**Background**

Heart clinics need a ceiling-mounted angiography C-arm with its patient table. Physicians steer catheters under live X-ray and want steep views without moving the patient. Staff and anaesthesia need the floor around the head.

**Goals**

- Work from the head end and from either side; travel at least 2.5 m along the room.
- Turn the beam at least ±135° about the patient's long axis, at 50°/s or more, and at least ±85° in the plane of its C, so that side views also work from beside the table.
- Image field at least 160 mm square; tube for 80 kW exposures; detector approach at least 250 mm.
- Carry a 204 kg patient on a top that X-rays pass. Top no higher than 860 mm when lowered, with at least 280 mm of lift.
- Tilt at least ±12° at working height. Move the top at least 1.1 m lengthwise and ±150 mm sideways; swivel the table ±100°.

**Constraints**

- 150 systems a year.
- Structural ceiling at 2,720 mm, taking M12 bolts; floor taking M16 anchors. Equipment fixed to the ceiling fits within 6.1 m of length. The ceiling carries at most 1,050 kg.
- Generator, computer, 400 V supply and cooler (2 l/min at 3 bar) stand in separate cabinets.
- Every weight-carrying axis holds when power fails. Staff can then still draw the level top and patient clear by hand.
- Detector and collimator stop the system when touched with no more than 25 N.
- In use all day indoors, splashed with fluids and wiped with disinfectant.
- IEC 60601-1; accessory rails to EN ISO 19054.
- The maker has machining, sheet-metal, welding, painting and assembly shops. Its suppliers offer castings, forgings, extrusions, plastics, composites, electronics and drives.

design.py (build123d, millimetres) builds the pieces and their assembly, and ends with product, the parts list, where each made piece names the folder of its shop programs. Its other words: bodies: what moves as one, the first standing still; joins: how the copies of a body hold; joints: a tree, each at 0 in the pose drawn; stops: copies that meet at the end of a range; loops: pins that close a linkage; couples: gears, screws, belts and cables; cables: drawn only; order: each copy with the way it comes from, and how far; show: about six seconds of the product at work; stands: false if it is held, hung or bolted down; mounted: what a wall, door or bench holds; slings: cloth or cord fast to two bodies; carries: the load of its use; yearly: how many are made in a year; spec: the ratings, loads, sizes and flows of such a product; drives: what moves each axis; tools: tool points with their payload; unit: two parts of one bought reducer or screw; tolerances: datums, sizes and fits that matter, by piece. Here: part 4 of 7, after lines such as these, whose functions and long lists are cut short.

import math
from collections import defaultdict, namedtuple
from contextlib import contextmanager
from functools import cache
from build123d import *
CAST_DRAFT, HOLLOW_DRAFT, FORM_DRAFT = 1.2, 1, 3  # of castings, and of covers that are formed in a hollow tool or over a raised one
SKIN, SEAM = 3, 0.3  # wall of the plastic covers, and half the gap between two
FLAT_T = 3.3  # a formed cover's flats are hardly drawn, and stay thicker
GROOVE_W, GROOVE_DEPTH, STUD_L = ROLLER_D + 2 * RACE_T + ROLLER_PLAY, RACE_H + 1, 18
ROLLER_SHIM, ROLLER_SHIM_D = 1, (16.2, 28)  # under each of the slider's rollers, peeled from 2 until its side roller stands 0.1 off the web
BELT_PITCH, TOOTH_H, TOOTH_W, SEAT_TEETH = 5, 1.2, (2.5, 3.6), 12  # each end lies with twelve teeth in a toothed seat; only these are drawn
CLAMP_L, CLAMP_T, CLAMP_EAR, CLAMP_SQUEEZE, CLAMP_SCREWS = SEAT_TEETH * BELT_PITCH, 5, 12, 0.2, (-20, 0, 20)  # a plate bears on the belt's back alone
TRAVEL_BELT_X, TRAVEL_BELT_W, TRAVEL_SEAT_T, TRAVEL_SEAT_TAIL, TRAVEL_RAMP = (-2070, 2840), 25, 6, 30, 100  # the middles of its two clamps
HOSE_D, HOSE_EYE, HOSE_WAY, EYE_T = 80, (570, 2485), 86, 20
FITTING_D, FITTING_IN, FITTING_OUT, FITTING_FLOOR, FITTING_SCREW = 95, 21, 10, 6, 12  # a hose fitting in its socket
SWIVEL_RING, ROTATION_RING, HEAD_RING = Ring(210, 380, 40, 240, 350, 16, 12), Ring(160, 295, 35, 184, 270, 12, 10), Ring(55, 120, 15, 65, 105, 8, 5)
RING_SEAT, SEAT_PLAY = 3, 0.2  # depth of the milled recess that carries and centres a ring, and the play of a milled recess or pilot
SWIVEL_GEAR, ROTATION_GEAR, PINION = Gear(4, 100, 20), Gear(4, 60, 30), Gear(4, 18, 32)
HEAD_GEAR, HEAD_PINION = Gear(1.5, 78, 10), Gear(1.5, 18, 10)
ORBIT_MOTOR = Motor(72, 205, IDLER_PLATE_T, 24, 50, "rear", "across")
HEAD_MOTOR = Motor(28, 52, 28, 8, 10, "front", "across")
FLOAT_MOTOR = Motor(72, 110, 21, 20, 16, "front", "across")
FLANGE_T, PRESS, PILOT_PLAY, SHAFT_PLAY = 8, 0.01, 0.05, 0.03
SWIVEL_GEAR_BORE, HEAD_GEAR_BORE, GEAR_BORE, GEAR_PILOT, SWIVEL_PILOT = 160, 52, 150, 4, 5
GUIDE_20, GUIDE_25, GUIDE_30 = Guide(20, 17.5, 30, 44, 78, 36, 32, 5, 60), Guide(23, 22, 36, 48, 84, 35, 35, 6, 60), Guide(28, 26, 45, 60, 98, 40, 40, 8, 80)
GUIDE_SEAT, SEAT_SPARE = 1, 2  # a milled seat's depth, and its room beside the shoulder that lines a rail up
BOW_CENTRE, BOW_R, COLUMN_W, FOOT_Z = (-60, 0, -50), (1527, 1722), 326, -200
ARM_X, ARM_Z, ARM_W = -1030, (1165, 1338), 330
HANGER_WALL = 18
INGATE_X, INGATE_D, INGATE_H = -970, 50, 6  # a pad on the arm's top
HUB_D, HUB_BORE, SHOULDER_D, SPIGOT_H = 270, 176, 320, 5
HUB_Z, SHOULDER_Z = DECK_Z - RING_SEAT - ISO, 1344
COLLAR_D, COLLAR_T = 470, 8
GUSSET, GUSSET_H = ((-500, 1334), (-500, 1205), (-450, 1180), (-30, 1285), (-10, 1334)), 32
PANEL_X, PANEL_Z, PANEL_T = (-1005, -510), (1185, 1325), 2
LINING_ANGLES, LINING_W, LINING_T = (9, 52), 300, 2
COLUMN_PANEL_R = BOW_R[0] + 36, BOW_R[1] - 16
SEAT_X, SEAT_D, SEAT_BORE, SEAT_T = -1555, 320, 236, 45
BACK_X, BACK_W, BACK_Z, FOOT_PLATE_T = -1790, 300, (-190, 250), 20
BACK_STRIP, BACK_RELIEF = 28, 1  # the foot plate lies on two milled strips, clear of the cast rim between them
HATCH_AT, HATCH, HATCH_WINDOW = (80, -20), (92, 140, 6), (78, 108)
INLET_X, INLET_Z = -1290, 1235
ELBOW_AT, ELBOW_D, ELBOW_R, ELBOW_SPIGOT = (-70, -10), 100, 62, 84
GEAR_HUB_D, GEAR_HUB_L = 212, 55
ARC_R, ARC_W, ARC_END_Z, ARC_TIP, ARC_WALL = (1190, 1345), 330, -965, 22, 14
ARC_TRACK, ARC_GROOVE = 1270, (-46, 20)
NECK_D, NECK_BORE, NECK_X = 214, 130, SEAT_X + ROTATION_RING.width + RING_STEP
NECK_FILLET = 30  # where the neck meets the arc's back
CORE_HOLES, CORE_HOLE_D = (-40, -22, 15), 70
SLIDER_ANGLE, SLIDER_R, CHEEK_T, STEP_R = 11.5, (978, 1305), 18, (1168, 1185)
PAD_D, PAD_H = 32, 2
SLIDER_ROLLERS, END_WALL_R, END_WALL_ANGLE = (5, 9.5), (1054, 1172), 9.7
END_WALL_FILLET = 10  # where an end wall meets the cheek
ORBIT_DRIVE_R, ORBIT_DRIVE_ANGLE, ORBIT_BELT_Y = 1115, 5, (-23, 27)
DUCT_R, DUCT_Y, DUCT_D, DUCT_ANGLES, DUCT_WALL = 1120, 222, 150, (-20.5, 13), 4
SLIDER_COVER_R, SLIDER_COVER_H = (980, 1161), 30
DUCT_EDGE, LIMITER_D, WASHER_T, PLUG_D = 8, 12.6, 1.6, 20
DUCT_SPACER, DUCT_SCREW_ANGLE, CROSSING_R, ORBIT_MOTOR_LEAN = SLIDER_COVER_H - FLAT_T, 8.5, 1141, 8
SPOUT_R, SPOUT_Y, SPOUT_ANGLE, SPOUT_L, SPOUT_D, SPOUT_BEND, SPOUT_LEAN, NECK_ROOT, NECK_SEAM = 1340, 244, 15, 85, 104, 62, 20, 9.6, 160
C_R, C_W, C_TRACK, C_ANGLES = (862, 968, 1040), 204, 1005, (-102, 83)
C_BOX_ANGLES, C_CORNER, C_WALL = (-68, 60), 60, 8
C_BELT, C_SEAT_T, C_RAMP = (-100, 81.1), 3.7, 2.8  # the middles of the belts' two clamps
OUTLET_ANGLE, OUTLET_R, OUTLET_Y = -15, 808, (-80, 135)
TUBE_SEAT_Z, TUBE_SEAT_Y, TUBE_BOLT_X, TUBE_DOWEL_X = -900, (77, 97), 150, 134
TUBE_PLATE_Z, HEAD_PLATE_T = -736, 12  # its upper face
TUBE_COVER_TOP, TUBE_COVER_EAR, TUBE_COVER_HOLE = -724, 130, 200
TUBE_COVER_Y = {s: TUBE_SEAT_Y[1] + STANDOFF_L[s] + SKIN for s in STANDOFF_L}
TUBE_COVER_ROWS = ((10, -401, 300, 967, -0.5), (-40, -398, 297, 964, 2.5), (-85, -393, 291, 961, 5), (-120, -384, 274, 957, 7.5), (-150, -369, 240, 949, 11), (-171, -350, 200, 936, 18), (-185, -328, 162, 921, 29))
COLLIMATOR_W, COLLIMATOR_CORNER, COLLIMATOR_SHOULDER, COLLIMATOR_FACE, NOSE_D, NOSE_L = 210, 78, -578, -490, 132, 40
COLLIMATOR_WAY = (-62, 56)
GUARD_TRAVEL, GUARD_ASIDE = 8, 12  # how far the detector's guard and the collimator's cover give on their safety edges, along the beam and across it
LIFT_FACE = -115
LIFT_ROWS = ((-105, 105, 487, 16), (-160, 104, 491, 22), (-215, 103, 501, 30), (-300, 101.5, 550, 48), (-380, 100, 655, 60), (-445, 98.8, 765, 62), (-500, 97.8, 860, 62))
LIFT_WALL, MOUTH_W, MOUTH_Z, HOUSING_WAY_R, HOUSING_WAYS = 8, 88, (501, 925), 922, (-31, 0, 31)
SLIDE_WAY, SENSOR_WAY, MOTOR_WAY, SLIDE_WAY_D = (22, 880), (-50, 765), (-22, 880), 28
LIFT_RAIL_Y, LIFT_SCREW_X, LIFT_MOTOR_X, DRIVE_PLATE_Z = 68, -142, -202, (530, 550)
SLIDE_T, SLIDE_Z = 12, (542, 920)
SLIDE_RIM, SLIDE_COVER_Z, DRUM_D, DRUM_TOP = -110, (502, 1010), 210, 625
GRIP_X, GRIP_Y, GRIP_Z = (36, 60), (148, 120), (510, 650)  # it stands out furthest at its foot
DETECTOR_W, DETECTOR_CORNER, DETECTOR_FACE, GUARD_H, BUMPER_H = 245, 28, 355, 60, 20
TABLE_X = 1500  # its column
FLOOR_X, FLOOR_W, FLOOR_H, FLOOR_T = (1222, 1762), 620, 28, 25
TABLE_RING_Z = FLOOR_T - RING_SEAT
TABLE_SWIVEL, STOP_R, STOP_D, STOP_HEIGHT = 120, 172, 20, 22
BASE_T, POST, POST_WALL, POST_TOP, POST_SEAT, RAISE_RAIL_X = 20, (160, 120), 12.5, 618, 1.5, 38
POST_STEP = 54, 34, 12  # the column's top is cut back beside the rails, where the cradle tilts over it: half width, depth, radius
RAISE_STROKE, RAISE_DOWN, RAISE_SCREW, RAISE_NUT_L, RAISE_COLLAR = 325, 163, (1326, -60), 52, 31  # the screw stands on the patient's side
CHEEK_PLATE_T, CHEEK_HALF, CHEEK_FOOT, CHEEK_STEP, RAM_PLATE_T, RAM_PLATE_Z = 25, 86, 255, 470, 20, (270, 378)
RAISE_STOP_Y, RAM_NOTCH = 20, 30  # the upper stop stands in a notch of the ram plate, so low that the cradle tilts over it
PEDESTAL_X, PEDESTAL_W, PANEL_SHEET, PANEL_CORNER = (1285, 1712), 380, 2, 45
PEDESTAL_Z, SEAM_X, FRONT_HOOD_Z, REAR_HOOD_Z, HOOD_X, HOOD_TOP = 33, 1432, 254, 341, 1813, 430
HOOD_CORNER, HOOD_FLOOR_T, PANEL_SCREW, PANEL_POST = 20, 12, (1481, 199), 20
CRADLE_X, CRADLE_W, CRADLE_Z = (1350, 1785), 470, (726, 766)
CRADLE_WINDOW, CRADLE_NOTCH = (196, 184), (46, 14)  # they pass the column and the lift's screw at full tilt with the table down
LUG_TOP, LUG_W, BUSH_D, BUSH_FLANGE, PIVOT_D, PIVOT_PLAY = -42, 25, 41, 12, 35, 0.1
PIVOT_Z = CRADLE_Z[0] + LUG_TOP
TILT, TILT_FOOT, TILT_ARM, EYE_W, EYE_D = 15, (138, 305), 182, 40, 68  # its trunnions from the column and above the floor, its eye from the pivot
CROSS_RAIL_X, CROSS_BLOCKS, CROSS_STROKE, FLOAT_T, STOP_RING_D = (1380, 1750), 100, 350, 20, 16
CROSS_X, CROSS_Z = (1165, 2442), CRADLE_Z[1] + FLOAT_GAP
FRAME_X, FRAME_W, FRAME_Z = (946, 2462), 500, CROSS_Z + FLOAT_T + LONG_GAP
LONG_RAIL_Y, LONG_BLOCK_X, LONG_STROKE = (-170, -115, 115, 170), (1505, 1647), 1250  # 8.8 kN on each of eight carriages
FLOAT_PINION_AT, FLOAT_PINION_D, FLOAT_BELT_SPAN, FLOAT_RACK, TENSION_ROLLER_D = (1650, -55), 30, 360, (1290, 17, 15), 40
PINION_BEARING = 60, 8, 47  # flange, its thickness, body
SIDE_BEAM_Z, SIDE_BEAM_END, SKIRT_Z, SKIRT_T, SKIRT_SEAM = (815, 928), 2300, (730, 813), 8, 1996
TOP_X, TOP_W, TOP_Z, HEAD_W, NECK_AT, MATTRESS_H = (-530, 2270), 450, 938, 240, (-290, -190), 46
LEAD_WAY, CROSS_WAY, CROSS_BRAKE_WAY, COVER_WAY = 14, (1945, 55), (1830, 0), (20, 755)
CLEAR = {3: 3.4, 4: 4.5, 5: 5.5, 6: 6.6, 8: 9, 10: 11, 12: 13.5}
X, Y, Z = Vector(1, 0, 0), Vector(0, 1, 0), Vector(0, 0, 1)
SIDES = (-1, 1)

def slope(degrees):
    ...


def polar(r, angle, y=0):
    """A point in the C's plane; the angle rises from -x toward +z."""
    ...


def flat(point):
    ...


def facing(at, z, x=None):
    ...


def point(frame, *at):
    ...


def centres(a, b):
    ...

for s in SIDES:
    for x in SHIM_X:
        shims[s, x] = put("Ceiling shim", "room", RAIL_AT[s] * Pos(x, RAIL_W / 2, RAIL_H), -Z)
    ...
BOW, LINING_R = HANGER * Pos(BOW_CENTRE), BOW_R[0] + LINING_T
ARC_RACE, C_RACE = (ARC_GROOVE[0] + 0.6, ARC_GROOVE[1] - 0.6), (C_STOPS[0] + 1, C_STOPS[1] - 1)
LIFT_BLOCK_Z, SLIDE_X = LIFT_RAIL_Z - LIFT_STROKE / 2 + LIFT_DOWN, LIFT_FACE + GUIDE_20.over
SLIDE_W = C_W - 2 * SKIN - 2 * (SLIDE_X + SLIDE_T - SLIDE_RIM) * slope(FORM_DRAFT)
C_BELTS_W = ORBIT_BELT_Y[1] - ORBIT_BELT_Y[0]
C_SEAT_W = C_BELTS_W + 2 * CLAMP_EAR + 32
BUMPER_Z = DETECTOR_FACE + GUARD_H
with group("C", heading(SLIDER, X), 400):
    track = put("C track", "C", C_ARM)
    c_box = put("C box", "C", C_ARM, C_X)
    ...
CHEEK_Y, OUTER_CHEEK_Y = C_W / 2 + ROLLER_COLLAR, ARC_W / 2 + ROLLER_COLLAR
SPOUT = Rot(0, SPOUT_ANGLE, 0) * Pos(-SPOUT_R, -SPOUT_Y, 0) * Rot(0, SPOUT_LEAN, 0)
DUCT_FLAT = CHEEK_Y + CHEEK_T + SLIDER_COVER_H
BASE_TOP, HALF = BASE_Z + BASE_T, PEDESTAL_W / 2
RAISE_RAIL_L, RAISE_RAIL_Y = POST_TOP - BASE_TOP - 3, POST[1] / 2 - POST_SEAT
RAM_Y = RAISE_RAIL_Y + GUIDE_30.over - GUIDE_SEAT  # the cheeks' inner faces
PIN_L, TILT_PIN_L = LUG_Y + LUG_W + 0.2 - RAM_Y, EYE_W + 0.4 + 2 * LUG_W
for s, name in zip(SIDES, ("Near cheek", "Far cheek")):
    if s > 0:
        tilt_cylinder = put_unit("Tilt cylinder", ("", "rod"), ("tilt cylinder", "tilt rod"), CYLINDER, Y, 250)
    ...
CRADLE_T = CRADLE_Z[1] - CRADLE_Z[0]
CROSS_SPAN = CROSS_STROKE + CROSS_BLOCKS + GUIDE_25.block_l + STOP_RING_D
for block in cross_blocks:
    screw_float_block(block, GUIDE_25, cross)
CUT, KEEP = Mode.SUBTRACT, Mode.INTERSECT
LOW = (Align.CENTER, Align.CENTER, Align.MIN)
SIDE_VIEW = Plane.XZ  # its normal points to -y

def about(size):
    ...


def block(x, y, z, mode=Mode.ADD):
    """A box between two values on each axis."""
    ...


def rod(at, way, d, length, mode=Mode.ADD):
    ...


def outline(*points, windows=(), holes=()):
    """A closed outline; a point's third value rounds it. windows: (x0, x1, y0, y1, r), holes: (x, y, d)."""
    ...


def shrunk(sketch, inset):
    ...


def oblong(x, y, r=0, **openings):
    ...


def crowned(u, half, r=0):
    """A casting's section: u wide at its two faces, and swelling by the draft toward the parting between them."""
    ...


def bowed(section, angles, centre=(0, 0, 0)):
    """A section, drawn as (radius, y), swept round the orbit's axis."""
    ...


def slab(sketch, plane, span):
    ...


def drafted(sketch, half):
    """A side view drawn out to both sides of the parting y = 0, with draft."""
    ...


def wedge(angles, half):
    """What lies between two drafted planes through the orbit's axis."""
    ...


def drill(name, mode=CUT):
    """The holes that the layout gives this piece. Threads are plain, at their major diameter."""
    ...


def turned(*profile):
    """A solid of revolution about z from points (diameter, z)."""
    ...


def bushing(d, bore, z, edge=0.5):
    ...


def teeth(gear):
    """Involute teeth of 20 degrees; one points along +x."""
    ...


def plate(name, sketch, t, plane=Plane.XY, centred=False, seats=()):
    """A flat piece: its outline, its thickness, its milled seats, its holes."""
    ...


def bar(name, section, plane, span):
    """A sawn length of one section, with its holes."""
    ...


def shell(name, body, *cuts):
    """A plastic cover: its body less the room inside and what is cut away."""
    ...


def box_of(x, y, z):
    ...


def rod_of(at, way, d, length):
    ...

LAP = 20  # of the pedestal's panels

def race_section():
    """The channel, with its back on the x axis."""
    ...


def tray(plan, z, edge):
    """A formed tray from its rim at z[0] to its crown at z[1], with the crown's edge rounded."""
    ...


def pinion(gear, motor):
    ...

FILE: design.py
def make_head_pinion():
    return pinion(HEAD_PINION, HEAD_MOTOR)


# ---------------------------------------------------------------- Hanger

UPRIGHT = Plane((0, 0, 0), Z, -X)  # sections across x, drawn as (z, y)


def along_x(section, x):
    return slab(section, UPRIGHT, (-x[1], -x[0]))


@cache
def hanger_body(inset):
    """Column and arm with the gussets on its sides, inset by a wall's thickness for the core."""
    edge, arm_half = 12 if not inset else 8, ARM_W / 2 - inset
    with BuildPart() as column:
        add(bowed(crowned((BOW_R[0] + inset, BOW_R[1] - inset), COLUMN_W / 2 - inset, edge), (-12, 70), BOW_CENTRE))
        add(along_x(crowned((FOOT_Z + inset, ARM_Z[1] - 4 - inset), ARM_W / 2 + 5), (-2000, -880)), mode=KEEP)
    with BuildPart() as body:
        add(along_x(crowned((ARM_Z[0] + inset, ARM_Z[1] - inset), arm_half, edge * 0.6), (ARM_X - 40, ARM_W)))
        low, high = ARM_Z[0] + inset - 4, ARM_Z[1] + 20
        nose = turned((0, low), (2 * arm_half - 1, low, edge + 4), (2 * arm_half - 1, high), (0, high))
        add(nose + slab(outline((ARM_X, -200), (0, -200), (0, 200), (ARM_X, 200), (ARM_X - 200 * slope(CAST_DRAFT), 0)), Plane.XY, (low - 10, high)), mode=KEEP)
        add(column.part)
        gusset = shrunk(outline(*GUSSET), inset)
        for s in SIDES:
            with BuildPart() as side:
                extrude(SIDE_VIEW.offset(arm_half - 3) * gusset, GUSSET_H + 3, taper=20)
            add(side.part if s < 0 else side.part.mirror(Plane.XZ))
    return body.part


@cache
def hanger_hull(stock=0):
    """The hanger's outside, with stock on the faces that are milled."""
    with BuildPart() as hull:
        add(hanger_body(0))
        rod((0, 0, ARM_Z[1] - 30), Z, SHOULDER_D, SHOULDER_Z + stock - ARM_Z[1] + 30)
        rod((0, 0, SHOULDER_Z), Z, HUB_D + 2 * stock, HUB_Z + stock - SHOULDER_Z)
        rod((0, 0, HUB_Z), Z, SWIVEL_RING.bore - SEAT_PLAY + 2 * stock, SPIGOT_H + stock)
        rod((SEAT_X + RING_SEAT, 0, 0), -X, SEAT_D, 60 + RING_SEAT)
        if not stock:
            rod((SEAT_X, 0, 0), X, ROTATION_RING.od + SEAT_PLAY, RING_SEAT, CUT)
        add(along_x(crowned(BACK_Z, BACK_W / 2), (BACK_X - stock, -1700)))
        block((BACK_X - 10, BACK_X + BACK_RELIEF), about(BACK_W - 2 * BACK_STRIP), (BACK_Z[0] - 10, BACK_Z[1] + 10), CUT)
        rod((INGATE_X, 0, ARM_Z[1] - 5), Z, INGATE_D, INGATE_H + 5)
        block((-2000, 0), about(400), (FOOT_Z - 20, FOOT_Z), CUT)
        rod((INLET_X, 0, INLET_Z), X, HOSE_D + 28, 200)
    return hull.part


@cache
def hanger_core():
    """The room inside, with its prints through every opening."""
    with BuildPart() as core:
        add(hanger_body(HANGER_WALL))
        rod((0, 0, ARM_Z[1] - 40), Z, SHOULDER_D + 20, 60, CUT)
        rod((SEAT_X - SEAT_T, 0, 0), X, SEAT_D + 30, 80, CUT)
        rod((0, 0, ARM_Z[1] - 60), Z, HUB_BORE, 180)
        rod((SEAT_X - 80, 0, 0), X, SEAT_BORE, 150)
        add(along_x(crowned((BACK_Z[0] + 25, BACK_Z[1] - 25), BACK_W / 2 - 22, 20), (BACK_X - 60, -1660)))
        rod((INLET_X - 60, 0, INLET_Z), X, HOSE_WAY, 300)
        add(drafted(oblong((PANEL_X[0] + 60, PANEL_X[1] - 40), (PANEL_Z[0] + 20, PANEL_Z[1] - 20), 25), ARM_W / 2 + 50))
        half = LINING_W / 2 + 1
        seat = bowed(outline((BOW_R[0] - 40, -half), (LINING_R, -half), (LINING_R, half), (BOW_R[0] - 40, half), (BOW_R[0] - 44, 0)), (LINING_ANGLES[0] - 1, LINING_ANGLES[1] + 1), BOW_CENTRE)
        add(seat & Pos(BOW_CENTRE) * wedge((LINING_ANGLES[0] - 0.2, LINING_ANGLES[1] + 0.2), half + 5))
        for angle in (17, 30, 43):  # hand holes under the lining
            rod(Vector(BOW_CENTRE) + polar(BOW_R[0] - 20, angle), polar(1, angle), 190, 60)
    return core.part


def make_hanger():
    with BuildPart() as casting:
        add(hanger_hull())
        add(hanger_core(), mode=CUT)
        drill("Hanger")
    return casting.part


def make_swivel_collar():
    with BuildSketch() as ring:
        Circle(COLLAR_D / 2)
        Circle(HUB_D / 2 + 0.5, mode=CUT)
    return plate("Swivel collar", ring.sketch, COLLAR_T)


def make_arm_panel():
    return plate("Arm panel", outline((PANEL_X[0] + 8, PANEL_Z[0], 4), (PANEL_X[1], PANEL_Z[0], 16), (PANEL_X[1], PANEL_Z[1], 4), (PANEL_X[0] - 10, PANEL_Z[1], 4)), PANEL_T, SIDE_VIEW, True)


def make_column_panel():
    with BuildSketch() as side:
        with Locations(flat(Vector(BOW_CENTRE))):
            Circle(COLUMN_PANEL_R[1])
            Circle(COLUMN_PANEL_R[0], mode=CUT)
        add(oblong((-2000, ARM_X - 12), (FOOT_Z + 20, ARM_Z[1] - 22)), mode=KEEP)
        fillet(side.vertices(), 4)
    return plate("Column panel", side.sketch, PANEL_T, SIDE_VIEW, True)


def make_hanger_lining():
    with BuildPart() as sheet:
        add(bowed(oblong((BOW_R[0], LINING_R), about(LINING_W)), LINING_ANGLES))
        drill("Hanger lining")
    return sheet.part


def make_foot_plate():
    window = (*[middle + s * size / 2 for middle, size in zip(HATCH_AT, HATCH_WINDOW) for s in SIDES], 4)
    return plate("Foot plate", oblong(about(BACK_W), BACK_Z, 12, windows=[window], holes=[(*ELBOW_AT, ELBOW_SPIGOT + 0.4)]), FOOT_PLATE_T, Plane.YZ.offset(BACK_X - FOOT_PLATE_T))


def make_board_hatch():
    return plate("Board hatch", oblong(about(HATCH[1]), about(HATCH[0]), 6), HATCH[2], Plane.XY.offset(-HATCH[2]))


def make_rotation_gear():
    with BuildPart() as gear:
        extrude(Plane.XY.offset(GEAR_HUB_L) * teeth(ROTATION_GEAR), ROTATION_GEAR.width, dir=Z)
        rod((0, 0, 0), Z, GEAR_HUB_D, GEAR_HUB_L)
        rod((0, 0, 0), -Z, ROTATION_RING.bore - PILOT_PLAY, GEAR_PILOT)
        rod((0, 0, -GEAR_PILOT), Z, GEAR_BORE, GEAR_PILOT + GEAR_HUB_L + ROTATION_GEAR.width, CUT)
        drill("Rotation gear")
    return gear.part


def make_hose_elbow():
    with BuildPart() as elbow:
        with BuildSketch():
            Circle(ELBOW_D / 2)
            Circle(ELBOW_D / 2 - SKIN, mode=CUT)
        revolve(axis=Axis((ELBOW_R, 0, 0), Y), revolution_arc=90)
        add(turned((ELBOW_SPIGOT - 8, -10), (ELBOW_SPIGOT - 2, -10), (ELBOW_SPIGOT, -9), (ELBOW_SPIGOT, 0), (ELBOW_D - 3, 0), (ELBOW_D - 3, 3), (ELBOW_SPIGOT - 8, 3)))
        add(facing((ELBOW_R, 0, ELBOW_R), X) * turned((FITTING_D - 5, -2), (SPOUT_D - 2, -2), (SPOUT_D, -1), (SPOUT_D, FITTING_IN), (FITTING_D, FITTING_IN), (FITTING_D, 0), (FITTING_D - 5, 0)))
        drill("Hose elbow")
    return elbow.part


# ---------------------------------------------------------------- Arc and slider


@cache
def arc_body(inset):
    swell, tip = ARC_W / 2 * slope(CAST_DRAFT), ARC_TIP - math.degrees(inset / ARC_TRACK)
    with BuildPart() as body:
        add(bowed(crowned((ARC_R[0] + swell + inset, ARC_R[1] - swell - inset), ARC_W / 2 - inset, 10 - inset / 3), (-60, ARC_TIP + 5)))
        add(drafted(outline((-500, ARC_END_Z + inset), (-1600, ARC_END_Z + inset), flat(polar(1700, tip)), flat(polar(540, tip))), ARC_W / 2 + 5), mode=KEEP)
    return body.part


def arc_channels(grow, depth):
    """The two grooves as they are cast, grow wider at each flank."""
    half, y = GROOVE_W / 2 + grow, ARC_W / 2 - depth
    angles = ARC_GROOVE[0] - math.degrees(grow / ARC_TRACK), ARC_GROOVE[1] + math.degrees(grow / ARC_TRACK)
    channel = bowed(outline((ARC_TRACK - half - 1, y + 40), (ARC_TRACK - half + 1, y, 5), (ARC_TRACK + half - 1, y, 5), (ARC_TRACK + half + 1, y + 40)), (-70, 40)) & Pos(0, y + 40, 0) * wedge(angles, 50)
    return [channel, channel.mirror(Plane.XZ)]


@cache
def arc_hull(stock=0):
    with BuildPart() as hull:
        add(arc_body(0))
        with Locations(facing((NECK_X - stock, 0, 0), X, Y)):
            Cylinder(NECK_D / 2, -NECK_X - ARC_R[1] + 20 + stock, align=LOW)
        fillet(hull.edges(Select.NEW), NECK_FILLET)
        add(arc_channels(-5, GROOVE_DEPTH - 3), mode=CUT)
        rod((NECK_X, 0, 0), -X, ROTATION_RING.bore - SEAT_PLAY + 2 * stock, SPIGOT_H + stock)
    return hull.part


@cache
def arc_core():
    with BuildPart() as core:
        add(arc_body(ARC_WALL))
        add(arc_channels(ARC_WALL - 1, GROOVE_DEPTH + ARC_WALL - 1), mode=CUT)
        rod((NECK_X - 70, 0, 0), X, NECK_BORE, -NECK_X - ARC_TRACK + 70)
        for angle in CORE_HOLES:
            rod(polar(ARC_TRACK, angle), polar(1, angle), CORE_HOLE_D, 130)
    return core.part


def arc_groove():
    """The rollers' groove in the arc's side, drawn as (x, z)."""
    with BuildSketch() as groove:
        Circle(ARC_TRACK + GROOVE_W / 2)
        Circle(ARC_TRACK - GROOVE_W / 2, mode=CUT)
        add(outline((0, 0), *[flat(polar(2000, a)) for a in ARC_GROOVE]), mode=KEEP)
        fillet(groove.vertices(), 10)
    return groove.sketch


def make_arc():
    with BuildPart() as casting:
        add(arc_hull())
        add(arc_core(), mode=CUT)
        for s in SIDES:
            add(slab(arc_groove(), SIDE_VIEW, sorted((s * (ARC_W / 2 - GROOVE_DEPTH), s * ARC_W))), mode=CUT)
        drill("Arc")
    return casting.part


RACES = {name: (r, about(angles[1] - angles[0])) for name, r, angles in (("Arc race", ARC_TRACK, ARC_RACE), ("C race", C_TRACK, C_RACE))}


def race(name):
    r, angles = RACES[name]
    with BuildPart() as channel:
        add(bowed(Pos(r, 0) * race_section(), angles))
        drill(name)
    return channel.part


def make_arc_race():
    return race("Arc race")


def make_c_race():
    return race("C race")


SLIDER_PARTING = CHEEK_Y + CHEEK_T / 2


@cache
def slider_hull(stock=0):
    """The near half: a stepped cheek with pads for the rollers and the gearmotor, and two end walls that meet the other half."""
    inner, outer = CHEEK_Y + PAD_H, OUTER_CHEEK_Y + PAD_H
    top, p = OUTER_CHEEK_Y + CHEEK_T, SLIDER_PARTING
    section = [(SLIDER_R[0] + 0.3, inner), (SLIDER_R[0], p), (SLIDER_R[0] + 0.3, CHEEK_Y + CHEEK_T, 5), (STEP_R[0], CHEEK_Y + CHEEK_T, 6), (STEP_R[0] + 2, top, 6), (SLIDER_R[1], top, 5),
               (SLIDER_R[1] + 0.5, outer), (STEP_R[1], outer), (STEP_R[1], p), (STEP_R[1] - 0.3, inner)]
    ends = Pos(0, -p, 0) * wedge(about(2 * SLIDER_ANGLE), p + 5)
    with BuildPart() as hull:
        add(bowed(outline(*[(q[0], -q[1], *q[2:]) for q in section]), about(2 * SLIDER_ANGLE + 2)))
        for s in SIDES:
            wall = outline(*[(*flat(polar(r, s * a)), 5) for r, a in ((END_WALL_R[0], END_WALL_ANGLE - 0.2), (END_WALL_R[1], END_WALL_ANGLE - 0.2), (END_WALL_R[1], SLIDER_ANGLE - 0.05), (END_WALL_R[0], SLIDER_ANGLE - 0.05))])
            add((Pos(0, -p, 0) * drafted(wall, p + stock)) & box_of(about(3000), (-p, stock), about(3000)))
            fillet(hull.edges(Select.NEW), END_WALL_FILLET)
        add(ends, mode=KEEP)
        pads = [(polar(r, s * a, -y), PAD_D, PAD_H - ROLLER_SHIM) for r, y in ((C_TRACK, inner), (ARC_TRACK, outer)) for s in SIDES for a in SLIDER_ROLLERS]
        for at, d, high in (*pads, (polar(ORBIT_DRIVE_R, ORBIT_DRIVE_ANGLE, -inner), 1.2 * ORBIT_MOTOR.box, PAD_H)):
            with Locations(facing(at, Y)):
                Cone(d / 2 + 0.1, d / 2 - stock * 0.05, high + stock, align=LOW)
    return hull.part


def make_slider_half():
    with BuildPart() as casting:
        add(slider_hull())
        drill("Slider half")
    return casting.part


@cache
def duct_body(inset):
    """A bowed tube beside the slider, with a neck and spout for the hose."""
    with BuildSketch() as section:
        with Locations((DUCT_R, -DUCT_Y)):
            Circle(DUCT_D / 2 - inset)
        add(oblong((0, 2000), (-DUCT_FLAT - inset, 0)), mode=CUT)
        add(outline((STEP_R[0] - 4 - inset, -150), (STEP_R[0] - 2 - inset, -OUTER_CHEEK_Y - CHEEK_T - 2 - inset, 3 + inset), (1400, -OUTER_CHEEK_Y - CHEEK_T - 2 - inset), (1400, -150)), mode=CUT)
        fillet([v for v in section.vertices() if v.Y > -OUTER_CHEEK_Y or (v.Y > -DUCT_Y + 5 and v.X > STEP_R[0] + 12)], DUCT_EDGE + 2 - inset)
    trim = math.degrees(inset / DUCT_R)
    root = polar(DUCT_R, NECK_ROOT, -SPOUT_Y)
    with BuildPart() as body:
        add(bowed(section.sketch, (DUCT_ANGLES[0] + trim, DUCT_ANGLES[1] - trim)))
        fillet([e for end in body.faces().filter_by(GeomType.PLANE) if abs(end.normal_at().Y) < 0.01 for e in end.edges()], DUCT_EDGE - inset)
        with BuildLine() as path:
            FilletPolyline(root, SPOUT.position, point(SPOUT, 0, 0, inset - SPOUT_L), radius=SPOUT_BEND)
        with BuildSketch(Plane(root, z_dir=SPOUT.position - root)):
            Circle(SPOUT_D / 2 - inset)
        sweep(path=path.line)
        fillet(body.faces().filter_by(GeomType.PLANE).sort_by_distance(point(SPOUT, 0, 0, -SPOUT_L))[0].edges(), DUCT_EDGE - inset)
        if not inset:  # the seam round the neck
            way = (SPOUT.position - root).normalized()
            with Locations(facing(root + way * NECK_SEAM, way)):
                Torus(SPOUT_D / 2 + 0.6 - DUCT_EDGE, DUCT_EDGE)
    return body.part


@cache
def slider_cover_body(inset):
    (r0, r1), rim, lean = SLIDER_COVER_R, CHEEK_Y + CHEEK_T - 10, (SLIDER_COVER_H + 10) * slope(HOLLOW_DRAFT)
    section = outline((r0 + inset, -rim), (r0 + lean + inset, inset - DUCT_FLAT, 22 - inset), (r1 - lean - inset, inset - DUCT_FLAT, 7 - inset), (r1 - inset, -rim))
    with BuildPart() as body:
        add(bowed(section, about(2 * SLIDER_ANGLE + 2)))
        add(Pos(0, -rim, 0) * wedge(about(2 * SLIDER_ANGLE - 4 * math.degrees(inset / (r0 + r1))), 60), mode=KEEP)
        fillet([e for e in body.edges() if abs(e.center().Z) > 100 and e.center().Y < -rim - 1], 6 - inset)
    return body.part


def slider_cover_cuts():
    return [box_of((-1400, -800), (-CHEEK_Y - CHEEK_T - SEAM, 0), about(800))]


def make_slider_cover():
    return shell("Slider cover", slider_cover_body, *slider_cover_cuts())


def make_slider_duct():
    with BuildPart() as duct:
        add(duct_body(0))
        add(duct_body(DUCT_WALL), mode=CUT)
        drill("Slider duct")
    return duct.part


def make_duct_spacer():
    """Its neck passes cover and duct, so that the screw doesn't crush them."""
    top = SLIDER_COVER_H + DUCT_WALL
    return turned((CLEAR[6], 0), (18, 0), (18, DUCT_SPACER), (LIMITER_D, DUCT_SPACER), (LIMITER_D, top - 0.4), (LIMITER_D - 0.8, top), (CLEAR[6], top))


# ---------------------------------------------------------------- C


def track_section(stock=0):
    """With stock in its two grooves, which are milled."""
    inner, outer, floor = C_TRACK - GROOVE_W / 2 + stock, C_TRACK + GROOVE_W / 2 - stock, C_W / 2 - GROOVE_DEPTH + stock
    side = [(C_R[1], C_W / 2, 1), (inner, C_W / 2), (inner, floor), (outer, floor), (outer, C_W / 2), (C_R[2], C_W / 2, 4)]
    cells = [(C_R[1] + C_WALL, C_R[2] - 10, s * 4, s * (C_W / 2 - GROOVE_DEPTH - 10), 4) for s in SIDES]
    return outline(*side, *[(p[0], -p[1], *p[2:]) for p in side[::-1]], windows=cells)


def box_section():
    def d_shape(inset):
        return outline(*[(r, s * (C_W / 2 - 3 - inset), corner) for r, s, corner in ((C_R[0] + inset, -1, C_CORNER - inset), (C_R[1] - inset, -1, 1), (C_R[1] - inset, 1, 1), (C_R[0] + inset, 1, C_CORNER - inset))])
    return d_shape(0) - d_shape(C_WALL)


def make_c_track():
    with BuildPart() as bow:
        add(bowed(track_section(), C_ANGLES))
        drill("C track")
    return bow.part


def make_c_box():
    with BuildPart() as bow:
        add(bowed(box_section(), C_BOX_ANGLES))
        drill("C box")
    return bow.part


def tooth_line(crest):
    """Along a toothed seat, as (y, z): its crests, and the belt's teeth between them."""
    tooth = [(-TOOTH_W[1] / 2, crest), (-TOOTH_W[0] / 2, crest - TOOTH_H), (TOOTH_W[0] / 2, crest - TOOTH_H), (TOOTH_W[1] / 2, crest)]
    return [(-CLAMP_L / 2, crest), *[(y + BELT_PITCH * (k + 0.5) - CLAMP_L / 2, z) for k in range(SEAT_TEETH) for y, z in tooth], (CLAMP_L / 2, crest)]


def belt_seat_section():
    """AT5 teeth above, and the track's curve below."""
    with BuildSketch() as section:
        add(outline(*tooth_line(C_SEAT_T), (CLAMP_L / 2, -1), (-CLAMP_L / 2, -1)))
        with Locations((0, -C_R[2])):
            Circle(C_R[2], mode=CUT)
    return section.sketch


def make_belt_seat():
    return bar("Belt seat", belt_seat_section(), Plane.YZ, about(C_SEAT_W))


def belt_clamp(name, width):
    return plate(name, oblong(about(width + 2 * CLAMP_EAR + 6), about(CLAMP_L), 3), CLAMP_T)


def make_belt_clamp():
    return belt_clamp("Belt clamp", C_BELTS_W)


def make_travel_belt_clamp():
    return belt_clamp("Travel belt clamp", TRAVEL_BELT_W)


def make_c_end_cap():
    return plate("C end cap", oblong((-C_R[2], -C_R[1]), about(C_W), 5), 3)


def make_cable_outlet():
    d, y = ELBOW_D + 2, OUTLET_Y
    with BuildPart() as outlet:
        rod((0, y[0], 0), Y, d, y[1] - y[0])
        fillet(outlet.edges().sort_by(Axis.Y)[0], 8)
        add(slab(oblong((OUTLET_R - C_R[0] - 5, 0), about(d - 2)), SIDE_VIEW, about(76)))
        add(slab(oblong(about(30), about(144), 6), Plane.YZ, (OUTLET_R - C_R[0] - 5, OUTLET_R - C_R[0] + 7)))
        rod((0, y[0] + SKIN + 2, 0), Y, d - 2 * SKIN, y[1] - y[0] - SKIN - 12, CUT)
        rod((0, y[1] - 12, 0), Y, ELBOW_SPIGOT + 0.4, 12, CUT)
        block((OUTLET_R - C_R[1], 0), about(68), about(d - 14), CUT)
        rod((OUTLET_R, -200, 0), Y, 2 * C_R[0], 400, KEEP)
        drill("Cable outlet")
    return outlet.part


def tube_seat_side(stock=0):
    with BuildSketch() as side:
        Circle(C_R[1])
        add(oblong(about(2 * TUBE_BOLT_X + 60), (-C_R[2], TUBE_SEAT_Z + stock)), mode=KEEP)
    return side.sketch


def make_tube_seat():
    return plate("Tube seat", tube_seat_side(), TUBE_SEAT_Y[1] - TUBE_SEAT_Y[0], SIDE_VIEW, True)


HEAD_NOSE = centres(HEAD_GEAR, HEAD_PINION), 0.6 * HEAD_MOTOR.box + 1  # where the gearmotor passes a plate, and its hole


def make_tube_plate():
    return plate("Tube plate", oblong(about(280), about(200), 30, holes=[(0, 0, HEAD_RING.inner + 21), (0, *HEAD_NOSE), (*COLLIMATOR_WAY, LEAD_WAY)]), HEAD_PLATE_T, Plane.XY.offset(-HEAD_PLATE_T))


def make_detector_plate():
    with BuildSketch() as plan:
        Circle(93)
        add(oblong((SLIDE_X, 22), about(192), 6))
        add(oblong((-DRUM_D, SLIDE_X), about(2 * DRUM_D)), mode=CUT)
        Circle((HEAD_RING.inner + 21) / 2, mode=CUT)
        with Locations((0, -HEAD_NOSE[0])):
            Circle(HEAD_NOSE[1] / 2, mode=CUT)
    return plate("Detector plate", plan.sketch, HEAD_PLATE_T, Plane.XY.offset(-HEAD_PLATE_T))


def make_head_gear():
    with BuildPart() as gear:
        extrude(teeth(HEAD_GEAR), HEAD_GEAR.width, dir=Z)
        rod((0, 0, 0), Z, HEAD_GEAR_BORE, HEAD_GEAR.width, CUT)
        drill("Head gear")
    return gear.part


@cache
def tube_cover_rows(inset, side):
    """A half's rows. Those of its inside lie a wall's thickness further in, taken square to the skin."""
    rows = [(y * TUBE_COVER_Y[side] / TUBE_COVER_Y[-1] if y < 0 else y, *sizes) for y, *sizes in TUBE_COVER_ROWS]
    for (y, *sizes), before, after in zip(rows, rows[:1] + rows, rows[1:] + rows[-1:]):
        rise = inset * (y == after[0])
        leans = [abs((p - q) / (before[0] - after[0])) for p, q in zip(before[1:], after[1:])]
        yield y + rise, *[size + way * (inset * math.hypot(1, lean) - rise * lean) for size, lean, way in zip(sizes, leans, (1, -1, -1, 1))]


@cache
def tube_cover_body(inset, side):
    """One half, which leaves its form toward its side."""
    sections, over, ear = [], TUBE_COVER_ROWS[0][0], TUBE_COVER_EAR - 0.15 * inset
    for y, x0, x1, r, fall in tube_cover_rows(inset, side):
        top, drop = TUBE_COVER_TOP - fall, 0.3 * (x1 - ear)
        with BuildSketch() as section:
            add(outline((x0, top, 14 - inset), (ear, top, 60 - inset), (x1, top - drop, 14 - inset), (x1, -1100), (x0, -1100)))
            Circle(r, mode=KEEP)
            fillet([v for v in section.vertices() if v.Y < top - drop - 40], 70 - inset)
        sections.append(SIDE_VIEW.offset(-y) * section.sketch)
    with BuildPart() as nose:
        side_view = outline(*[(*flat(polar(q, C_ANGLES[0] - 0.5)), 9) for q in (C_R[2], 870)], (281, -862, 9), (250, -1010, 10))
        extrude(SIDE_VIEW.offset(-over + 1) * shrunk(side_view, inset), C_W / 2 + over + 3 - inset, taper=HOLLOW_DRAFT)
        fillet(nose.edges().group_by(Axis.Y)[0], 6 - inset)
    with BuildPart() as body:
        loft(sections)
        add(nose.part)
    return body.part if side < 0 else body.part.mirror(Plane.XZ)


C_WAY = C_R[0] - 2, C_W / 2 + 1.5, C_CORNER - 6, C_ANGLES[0] - 0.2  # through the tube's covers: inner radius, half width, corner, and where it ends


def tube_cover_cuts(side):
    """The other half's side, the way for the C, and the collimator's opening."""
    r, half, corner, end = C_WAY
    way = bowed(outline((r, 20), (r, -half, corner), (C_R[2] + 20, -half), (C_R[2] + 20, 20)), (end, -40))
    return box_of(about(1200), (side * SEAM, -side * 100), (-1200, -600)), way if side < 0 else way.mirror(Plane.XZ), rod_of((0, 0, TUBE_COVER_TOP - 16), Z, TUBE_COVER_HOLE, 30)


def make_near_tube_cover():
    return shell("Near tube cover", lambda inset: tube_cover_body(inset, -1), *tube_cover_cuts(-1))


def make_far_tube_cover():
    return shell("Far tube cover", lambda inset: tube_cover_body(inset, 1), *tube_cover_cuts(1))


COLLIMATOR_RIM = TUBE_COVER_TOP + GUARD_TRAVEL

@cache
def collimator_cover_body(inset):
    """A rounded square up to its shoulder, which draws in to the round nose."""
    rim, face = COLLIMATOR_RIM - 10, COLLIMATOR_FACE - inset
    flare, cone = (COLLIMATOR_SHOULDER - rim) * slope(FORM_DRAFT), inset / 3
    rows = ((rim, COLLIMATOR_W + 2 * flare, COLLIMATOR_CORNER + flare), (COLLIMATOR_SHOULDER - cone, COLLIMATOR_W, COLLIMATOR_CORNER), (COLLIMATOR_FACE - NOSE_L - cone, NOSE_D + 4, NOSE_D / 2 - 2), (face, NOSE_D, NOSE_D / 2 - 4))
    with BuildPart() as body:
        loft([Plane.XY.offset(z) * oblong(about(w - 2 * inset), about(w - 2 * inset), r - inset) for z, w, r in rows], ruled=True)
        fillet(body.edges().group_by(Axis.Z)[-1], 5 - inset)
    return body.part


def beam_window():
    return oblong(about(64), about(64), 8)


def collimator_cover_cuts():
    return box_of(about(400), about(400), (COLLIMATOR_RIM - 50, COLLIMATOR_RIM)), slab(beam_window(), Plane.XY, (COLLIMATOR_FACE - 10, COLLIMATOR_FACE + 5))


def make_collimator_cover():
    return shell("Collimator cover", collimator_cover_body, *collimator_cover_cuts())


@cache
def lift_body(inset):
    """The fairing from the C down to the detector's neck."""
    with BuildPart() as body:
        sections = [Plane.YZ.offset(x) * outline((inset - half, z + inset * (1 + k * k / 28), r - inset), (half - inset, z + inset * (1 + k * k / 28), r - inset), (half - inset, 1100), (inset - half, 1100)) for k, (x, half, z, r) in enumerate(LIFT_ROWS)]
        loft(sections)
        add(bowed(oblong((300, C_R[1] - 3.5 * inset), about(400)), (C_BOX_ANGLES[1] + 0.1 + inset / 12, 100)) + box_of((-380, 0), about(400), (400, 660)), mode=KEEP)
    return body.part


@cache
def lift_hull(stock=0):
    with BuildPart() as hull:
        add(lift_body(0))
        block((LIFT_FACE + stock, 100), about(400), (400, 1100), CUT)
    return hull.part


@cache
def lift_core():
    with BuildPart() as core:
        add(lift_body(LIFT_WALL))
        block((LIFT_FACE - 20, 100), about(400), (400, 1100), CUT)
        add(slab(oblong(about(MOUTH_W), MOUTH_Z, 10), Plane.YZ, (LIFT_FACE - 60, LIFT_FACE + 60)))
    return core.part


def make_lift_housing():
    with BuildPart() as casting:
        add(lift_hull())
        add(lift_core(), mode=CUT)
        drill("Lift housing")
    return casting.part


def make_lift_drive_plate():
    tail, front, w = LIFT_MOTOR_X - 26, LIFT_FACE + 6, MOUTH_W / 2 - 6
    side = [(front, 92), (LIFT_FACE, 92), (LIFT_FACE, w), (tail, w, 8)]
    return plate("Lift drive plate", outline(*side, *[(p[0], -p[1], *p[2:]) for p in side[::-1]], holes=[(LIFT_SCREW_X, 0, 32.4), (LIFT_MOTOR_X, 0, 25)]), DRIVE_PLATE_Z[1] - DRIVE_PLATE_Z[0])


def make_nut_arm():
    return plate("Nut arm", outline((-32, -32, 12), (SLIDE_X - LIFT_SCREW_X, -32), (SLIDE_X - LIFT_SCREW_X, 32), (-32, 32, 12), holes=[(0, 0, 28.4)]), 20)


def make_lift_slide():
    return plate("Lift slide", oblong(about(SLIDE_W), SLIDE_Z, 3, windows=[(-30, 30, 562, 606, 10)], holes=[(*SLIDE_WAY, SLIDE_WAY_D), (*SENSOR_WAY, LEAD_WAY), (*MOTOR_WAY, LEAD_WAY)]), SLIDE_T, Plane.YZ.offset(SLIDE_X))


@cache
def slide_cover_body(inset):
    """The front that travels with the detector; it leaves its form toward +x."""
    back, (bottom, top), half, lean, r = SLIDE_RIM - 10, SLIDE_COVER_Z, C_W / 2 - inset, slope(FORM_DRAFT), DRUM_D / 2 - inset
    with BuildPart() as front:
        with BuildSketch(SIDE_VIEW) as side_view:
            with BuildLine():
                Polyline((70, 655), (70, 600), (32, 575), (32, bottom - 40), (back - 20, bottom - 40), (back - 20, top + 1), (-56, top - 4))
                ThreePointArc((-56, top - 4), (-20, 830), (70, 655))
            make_face()
            fillet([v for v in side_view.vertices() if v.X > back and v.Y > bottom], 16)
            if inset:
                offset(amount=-inset, kind=Kind.INTERSECTION)
        extrude(amount=C_W, both=True)
        add(slab(outline((back, -half - 10 * lean), (100, -half + (100 - SLIDE_RIM) * lean), (100, half - (100 - SLIDE_RIM) * lean), (back, half + 10 * lean)), Plane.XY, (bottom - 10, 1100)), mode=KEEP)
        fillet([e for e in front.edges() if abs(e.center().Y) > 50 and e.center().X > back + 1 and e.center().Z > bottom and abs(e.tangent_at().Y) < 0.5], 12 - inset)
    with BuildPart() as drum:
        add(slab(outline((back, -r + back * lean), (r, -r + r * lean, r - 3), (r, r - r * lean, r - 3), (back, r - back * lean)), Plane.XY, (bottom - 10, DRUM_TOP + 20)))
        add(slab(outline((back, bottom - 10), (r + 1, bottom - 10), (r + 1, DRUM_TOP - inset - (r - 50) * lean), (back, DRUM_TOP - inset + (50 - back) * lean)), SIDE_VIEW, about(2 * DRUM_D)), mode=KEEP)
        fillet([e for e in drum.edges().filter_by_position(Axis.Z, DRUM_TOP - 20, DRUM_TOP + 20) if e.center().X > back + 1], 24 - inset)
    with BuildPart() as body:
        add([front.part, drum.part])
    return body.part


def way_cover_notch():
    return oblong((SLIDE_RIM - 20, SLIDE_X + SLIDE_T), about(C_W - 14), 4)


def slide_cover_cuts():
    bottom, top = SLIDE_COVER_Z
    return box_of((-300, SLIDE_RIM), about(400), (400, 1100)), box_of(about(600), about(400), (400, bottom)), slab(way_cover_notch(), Plane.XY, (top - 20, 1100))


def make_slide_cover():
    return shell("Slide cover", slide_cover_body, *slide_cover_cuts())


def make_detector_grip():
    (foot, top), (low, high), root = GRIP_Y, GRIP_Z, C_W / 2 - 25
    with BuildPart() as fin:
        extrude(Plane.YZ.offset(GRIP_X[0]) * outline((root, low), (foot, low, 10), (foot - 4, (low + high) / 2, 120), (top, high, 8), (root, high)), GRIP_X[1] - GRIP_X[0])
        fillet([edge for edge in fin.edges() if edge.center().Y > root + 1 and edge.center().X in GRIP_X], 5)
        add(slide_cover_body(0), mode=CUT)
    return fin.part


@cache
def guard_body(inset):
    with BuildPart() as body:
        with BuildSketch(Plane((0, 0, BUMPER_Z + 10), X, -Z)):
            RectangleRounded(DETECTOR_W - 2 * inset, DETECTOR_W - 2 * inset, DETECTOR_CORNER - inset)
        extrude(amount=GUARD_H + 10 - inset, taper=FORM_DRAFT)
        fillet(body.edges().group_by(Axis.Z)[0], 7 - inset)
    return body.part


def guard_cuts():
    return [box_of(about(400), about(400), (BUMPER_Z, BUMPER_Z + 50))]


def make_detector_guard():
    return shell("Detector guard", guard_body, *guard_cuts())


@cache
def detector_cover_body(inset):
    """A flat lid on the bumper, with a drum round the detector's neck."""
    z, top, d = BUMPER_Z + BUMPER_H, SLIDE_COVER_Z[0] - 2 - inset, DRUM_D - 2 * inset
    with BuildPart() as body:
        add(turned((0, z), (d + 2 * (top - z) * slope(FORM_DRAFT), z), (d, top, 6 - inset), (0, top)))
        if not inset:
            add(slab(detector_plan(), Plane.XY, (z, z + FLAT_T)))
    return body.part


def detector_plan():
    return oblong(about(DETECTOR_W), about(DETECTOR_W), DETECTOR_CORNER)


DRUM_HOLE = DRUM_D - 16


def detector_cover_cuts():
    return [rod_of((0, 0, SLIDE_COVER_Z[0] - 8), Z, DRUM_HOLE, 10)]


def make_detector_cover():
    return shell("Detector cover", detector_cover_body, *detector_cover_cuts())


# ---------------------------------------------------------------- Table


def floor_plan(inset):
    (x0, x1), half = FLOOR_X, FLOOR_W / 2 - inset
    return outline((x0 + inset, -half, 150 - inset), (x1 - inset, -half, 60 - inset), (x1 - inset, half, 60 - inset), (x0 + inset, half, 150 - inset))


FLOOR_HOLE_D, FLOOR_SEAT_D = 394, ROTATION_RING.od + 5


def floor_plate_plan():
    return floor_plan(24) - Pos(TABLE_X, 0) * Circle(16)


def make_floor_plate():
    seat = Pos(TABLE_X, 0) * (Circle(FLOOR_SEAT_D / 2) - Circle((ROTATION_RING.bore - SEAT_PLAY) / 2))
    return plate("Floor plate", floor_plate_plan(), FLOOR_T, seats=[slab(seat, Plane.XY, (TABLE_RING_Z, FLOOR_T))])


def floor_cover_body(inset):
    return tray(floor_plan(inset), (-10, FLOOR_H - inset), 22 - inset)


def make_floor_cover():
    return shell("Floor cover", floor_cover_body, box_of((0, 3000), about(1000), (-50, 2)), rod_of((TABLE_X, 0, 0), Z, FLOOR_HOLE_D, 50))


def make_stop_sleeve():
    return bushing(STOP_D, CLEAR[10], (0, STOP_HEIGHT))


BASE_BORE = 90


def base_plan():
    x0, x1, step = PEDESTAL_X[0] + 3, PEDESTAL_X[1] - PANEL_SHEET, SEAM_X - LAP - 2
    side = [(x0, HALF, PANEL_CORNER), (step, HALF), (step, HALF - PANEL_SHEET), (x1, HALF - PANEL_SHEET, 6)]
    return outline(*side, *[(p[0], -p[1], *p[2:]) for p in side[::-1]], holes=[(TABLE_X, 0, BASE_BORE)])


def make_column_base():
    return plate("Column base", base_plan(), BASE_T, seats=[rod_of((TABLE_X, 0, 0), Z, ROTATION_RING.od + SEAT_PLAY, RING_SEAT)])


POST_LAND = RAISE_RAIL_X - GUIDE_30.w / 2  # half the land that lines up the two rails of a side


def post_step(side):
    half, deep, r = POST_STEP
    return oblong((side * half, side * POST[0]), (POST_TOP - deep, POST_TOP + deep), r)


def make_column():
    inner = [v for size in POST for v in about(size - 2 * POST_WALL)]
    with BuildPart() as tube:
        extrude(Plane.XY.offset(BASE_TOP) * oblong(*map(about, POST), 2 * POST_WALL, windows=[(*inner, POST_WALL)]), POST_TOP - BASE_TOP, dir=Z)
        for e, s in ((e, s) for e in SIDES for s in SIDES):
            block((e * POST_LAND, e * POST[0]), (s * RAISE_RAIL_Y, s * POST[1]), (BASE_TOP, POST_TOP), CUT)
        for e in SIDES:
            add(slab(post_step(e), SIDE_VIEW, about(2 * POST[1])), mode=CUT)
        drill("Column")
    return tube.part


def make_panel_post():
    return bar("Panel post", oblong(about(PANEL_POST), about(PANEL_POST)), Plane.XY, (0, PANEL_SCREW[1] + 11 - BASE_TOP))


def make_hood_floor():
    return plate("Hood floor", outline((PEDESTAL_X[1], -HALF), (HOOD_X - PANEL_SHEET, -HALF, 17), (HOOD_X - PANEL_SHEET, HALF, 17), (PEDESTAL_X[1], HALF)), HOOD_FLOOR_T)


def make_ram_plate():
    half, (low, high), (near, far) = RAM_Y + CHEEK_PLATE_T, RAM_PLATE_Z, (RAISE_STOP_Y + y for y in about(STOP_D + 10))
    notch = (far, high, 3), (far, high - RAM_NOTCH, 8), (near, high - RAM_NOTCH, 8), (near, high, 3)
    return plate("Ram plate", outline((-half, low, 3), (half, low, 3), (half, high, 3), *notch, (-half, high, 3)), RAM_PLATE_T, Plane.YZ)


def make_nut_bracket():
    root = TABLE_X - CHEEK_HALF - RAM_PLATE_T - RAISE_SCREW[0]
    return plate("Nut bracket", outline((root, -42), (root, 60), (10, 37, 10), (-36, 37, 6), (-36, -42, 6), holes=[(0, 0, 50.5)]), 20)


def cheek_side(bore=BUSH_D):
    """From the pivot, with y down: the pin's hole, and an ear for the tilt cylinder's trunnion."""
    x, y, foot = TILT_FOOT[0], PIVOT_Z - TILT_FOOT[1], PIVOT_Z - CHEEK_FOOT
    return outline((-CHEEK_HALF, foot, 5), (-CHEEK_HALF, 60, 20), (-30, -36, 28), (30, -36, 28), (CHEEK_HALF, 60, 20), (CHEEK_HALF, y - 80, 30), (x + 48, y - 40, 30), (x + 48, foot, 30), holes=[(0, 0, PIVOT_D + 0.2), (x, y, bore)])


def cheek(name, side):
    """Its inner face is milled where the carriages lie."""
    face = -side * CHEEK_PLATE_T / 2
    return plate(name, cheek_side(), CHEEK_PLATE_T, centred=True, seats=[box_of(about(500), (PIVOT_Z - CHEEK_STEP, PIVOT_Z), (face, face + side * GUIDE_SEAT))])


def make_near_cheek():
    return cheek("Near cheek", -1)


def make_far_cheek():
    return cheek("Far cheek", 1)


def pin(name, length, lead):
    d = PIVOT_D - PIVOT_PLAY
    with BuildPart() as part:
        add(turned((0, 0), *([(d - 2, 0), (d, 1)] if lead else [(d, 0)]), (d, length - 1), (d - 2, length), (0, length)))
        drill(name)
    return part.part


def make_pivot_pin():
    return pin("Pivot pin", PIN_L, False)


def make_tilt_pin():
    return pin("Tilt pin", TILT_PIN_L, True)


def lug_blank(bore):
    return outline((-50, 45, 20), (-120, LUG_TOP + 20, 10), (-120, LUG_TOP), (150, LUG_TOP), (150, LUG_TOP + 32, 10), (30, 45, 30), holes=[(0, 0, bore)])


def make_pivot_lug():
    return plate("Pivot lug", lug_blank(BUSH_D), LUG_W, centred=True)


def tilt_lug_blank(bore):
    side = [(55, LUG_TOP, 0), (55, LUG_TOP + 36, 10), (24, 38, 24)]
    return outline(*side, *[(-x, y, r) for x, y, r in side[::-1]], holes=[(0, 0, bore)])


def make_tilt_lug():
    return plate("Tilt lug", tilt_lug_blank(PIVOT_D), LUG_W, centred=True)


BUSH_PRESS, BUSH_FLANGE_D, BUSH_END, BUSH_L = 0.08, 52, 0.1, BUSH_FLANGE + LUG_W  # its bore is sized again after pressing


def make_pivot_bush():
    d, flange, end = BUSH_D + BUSH_PRESS, BUSH_FLANGE_D, BUSH_END
    return turned((PIVOT_D + 1, end), (flange - 1, end), (flange, end + 0.5), (flange, BUSH_FLANGE), (d, BUSH_FLANGE), (d, BUSH_L - 1), (d - 1, BUSH_L), (PIVOT_D + 1, BUSH_L), (PIVOT_D, BUSH_L - 0.5), (PIVOT_D, end + 0.5))


def rail_seat(middle):
    """Across a rail's groove, whose first flank is the rail's shoulder."""
    return middle - GUIDE_25.w / 2, middle + GUIDE_25.w / 2 + SEAT_SPARE


def cradle_plan():
    """Two beams stand out under the cross rails; the window passes the column, and the notch the lift's screw."""
    (x0, x1), (front, rear), end = CRADLE_X, CROSS_RAIL_X, CROSS_SPAN / 2 + 10
    side = [(x0, end, 8), (front + 30, end, 8), (front + 30, CRADLE_W / 2, 20), (rear - 30, CRADLE_W / 2, 20), (rear - 30, end, 8), (x1, end, 8)]
    low, high = (RAISE_SCREW[1] + y for y in about(CRADLE_NOTCH[0]))
    notch = [(x0, low), (x0 + CRADLE_NOTCH[1], low, 10), (x0 + CRADLE_NOTCH[1], high, 10), (x0, high)]
    return outline(*side, *[(x, -y, r) for x, y, r in side[::-1]], *notch, windows=[(*[TABLE_X + x for x in about(CRADLE_WINDOW[0])], *about(CRADLE_WINDOW[1]), 20)])


def make_cradle_plate():
    return plate("Cradle plate", cradle_plan(), CRADLE_T, seats=[box_of(rail_seat(x), about(2 * CROSS_SPAN), (CRADLE_T - GUIDE_SEAT, CRADLE_T)) for x in CROSS_RAIL_X])


# The cross plate's seats for its carriages, as (x, y): two below and two above
CROSS_SEATS = [((x - 27, x + 27), about(CROSS_BLOCKS + GUIDE_25.block_l + 16)) for x in CROSS_RAIL_X]
LONG_SEATS = [((LONG_BLOCK_X[0] - 50, LONG_BLOCK_X[1] + 50), (inner - 26, outer + 26)) for inner, outer in (LONG_RAIL_Y[:2], LONG_RAIL_Y[2:])]
SEAT_CORNER = 10


def cross_plan():
    x, y = FLOAT_PINION_AT
    windows = [(x0, x1, -190, 190, 30) for x0, x1 in ((1205, 1320), (2150, 2370))]
    return oblong(CROSS_X, about(FRAME_W - 2 * SKIRT_T), 6, windows=windows, holes=[(x, y, PINION_BEARING[2] + 0.4), (x + FLOAT_BELT_SPAN, y, 0.6 * FLOAT_MOTOR.box + 0.4)])


def make_cross_plate():
    seats = [slab(oblong(*seat, SEAT_CORNER), Plane.XY, z) for side, z in ((CROSS_SEATS, (0, GUIDE_SEAT)), (LONG_SEATS, (FLOAT_T - GUIDE_SEAT, FLOAT_T))) for seat in side]
    return plate("Cross plate", cross_plan(), FLOAT_T, seats=seats)


def frame_plan():
    windows = [(x, x + 260, s * 46, s * 98, 25) for x in range(FRAME_X[0] + 50, 1900, 320) for s in SIDES]
    return oblong((FRAME_X[0] + 2, FRAME_X[1] - SKIN - 0.1), about(TOP_W), 8, windows=windows)


def make_frame_plate():
    return plate("Frame plate", frame_plan(), FLOAT_T, seats=[box_of(FRAME_X, rail_seat(y), (0, GUIDE_SEAT)) for y in LONG_RAIL_Y])


def make_front_skirt():
    (low, high), arch = SKIRT_Z, CROSS_Z - 4
    return plate("Front skirt", outline((CROSS_X[0] - 15, high, 3), (CROSS_X[0] + 5, high - 25, 20), (1262, low, 30), (1315, low, 30), (1362, arch, 40), (1815, arch, 70), (1890, low, 30), (SKIRT_SEAM - 1, low, 2), (SKIRT_SEAM - 1, high, 2)), SKIRT_T, SIDE_VIEW, True)


def make_rear_skirt():
    low, high = SKIRT_Z
    return plate("Rear skirt", outline((SKIRT_SEAM + 1, high, 2), (SKIRT_SEAM + 1, low, 2), (FRAME_X[1], low, 70), (FRAME_X[1], high, 2)), SKIRT_T, SIDE_VIEW, True)
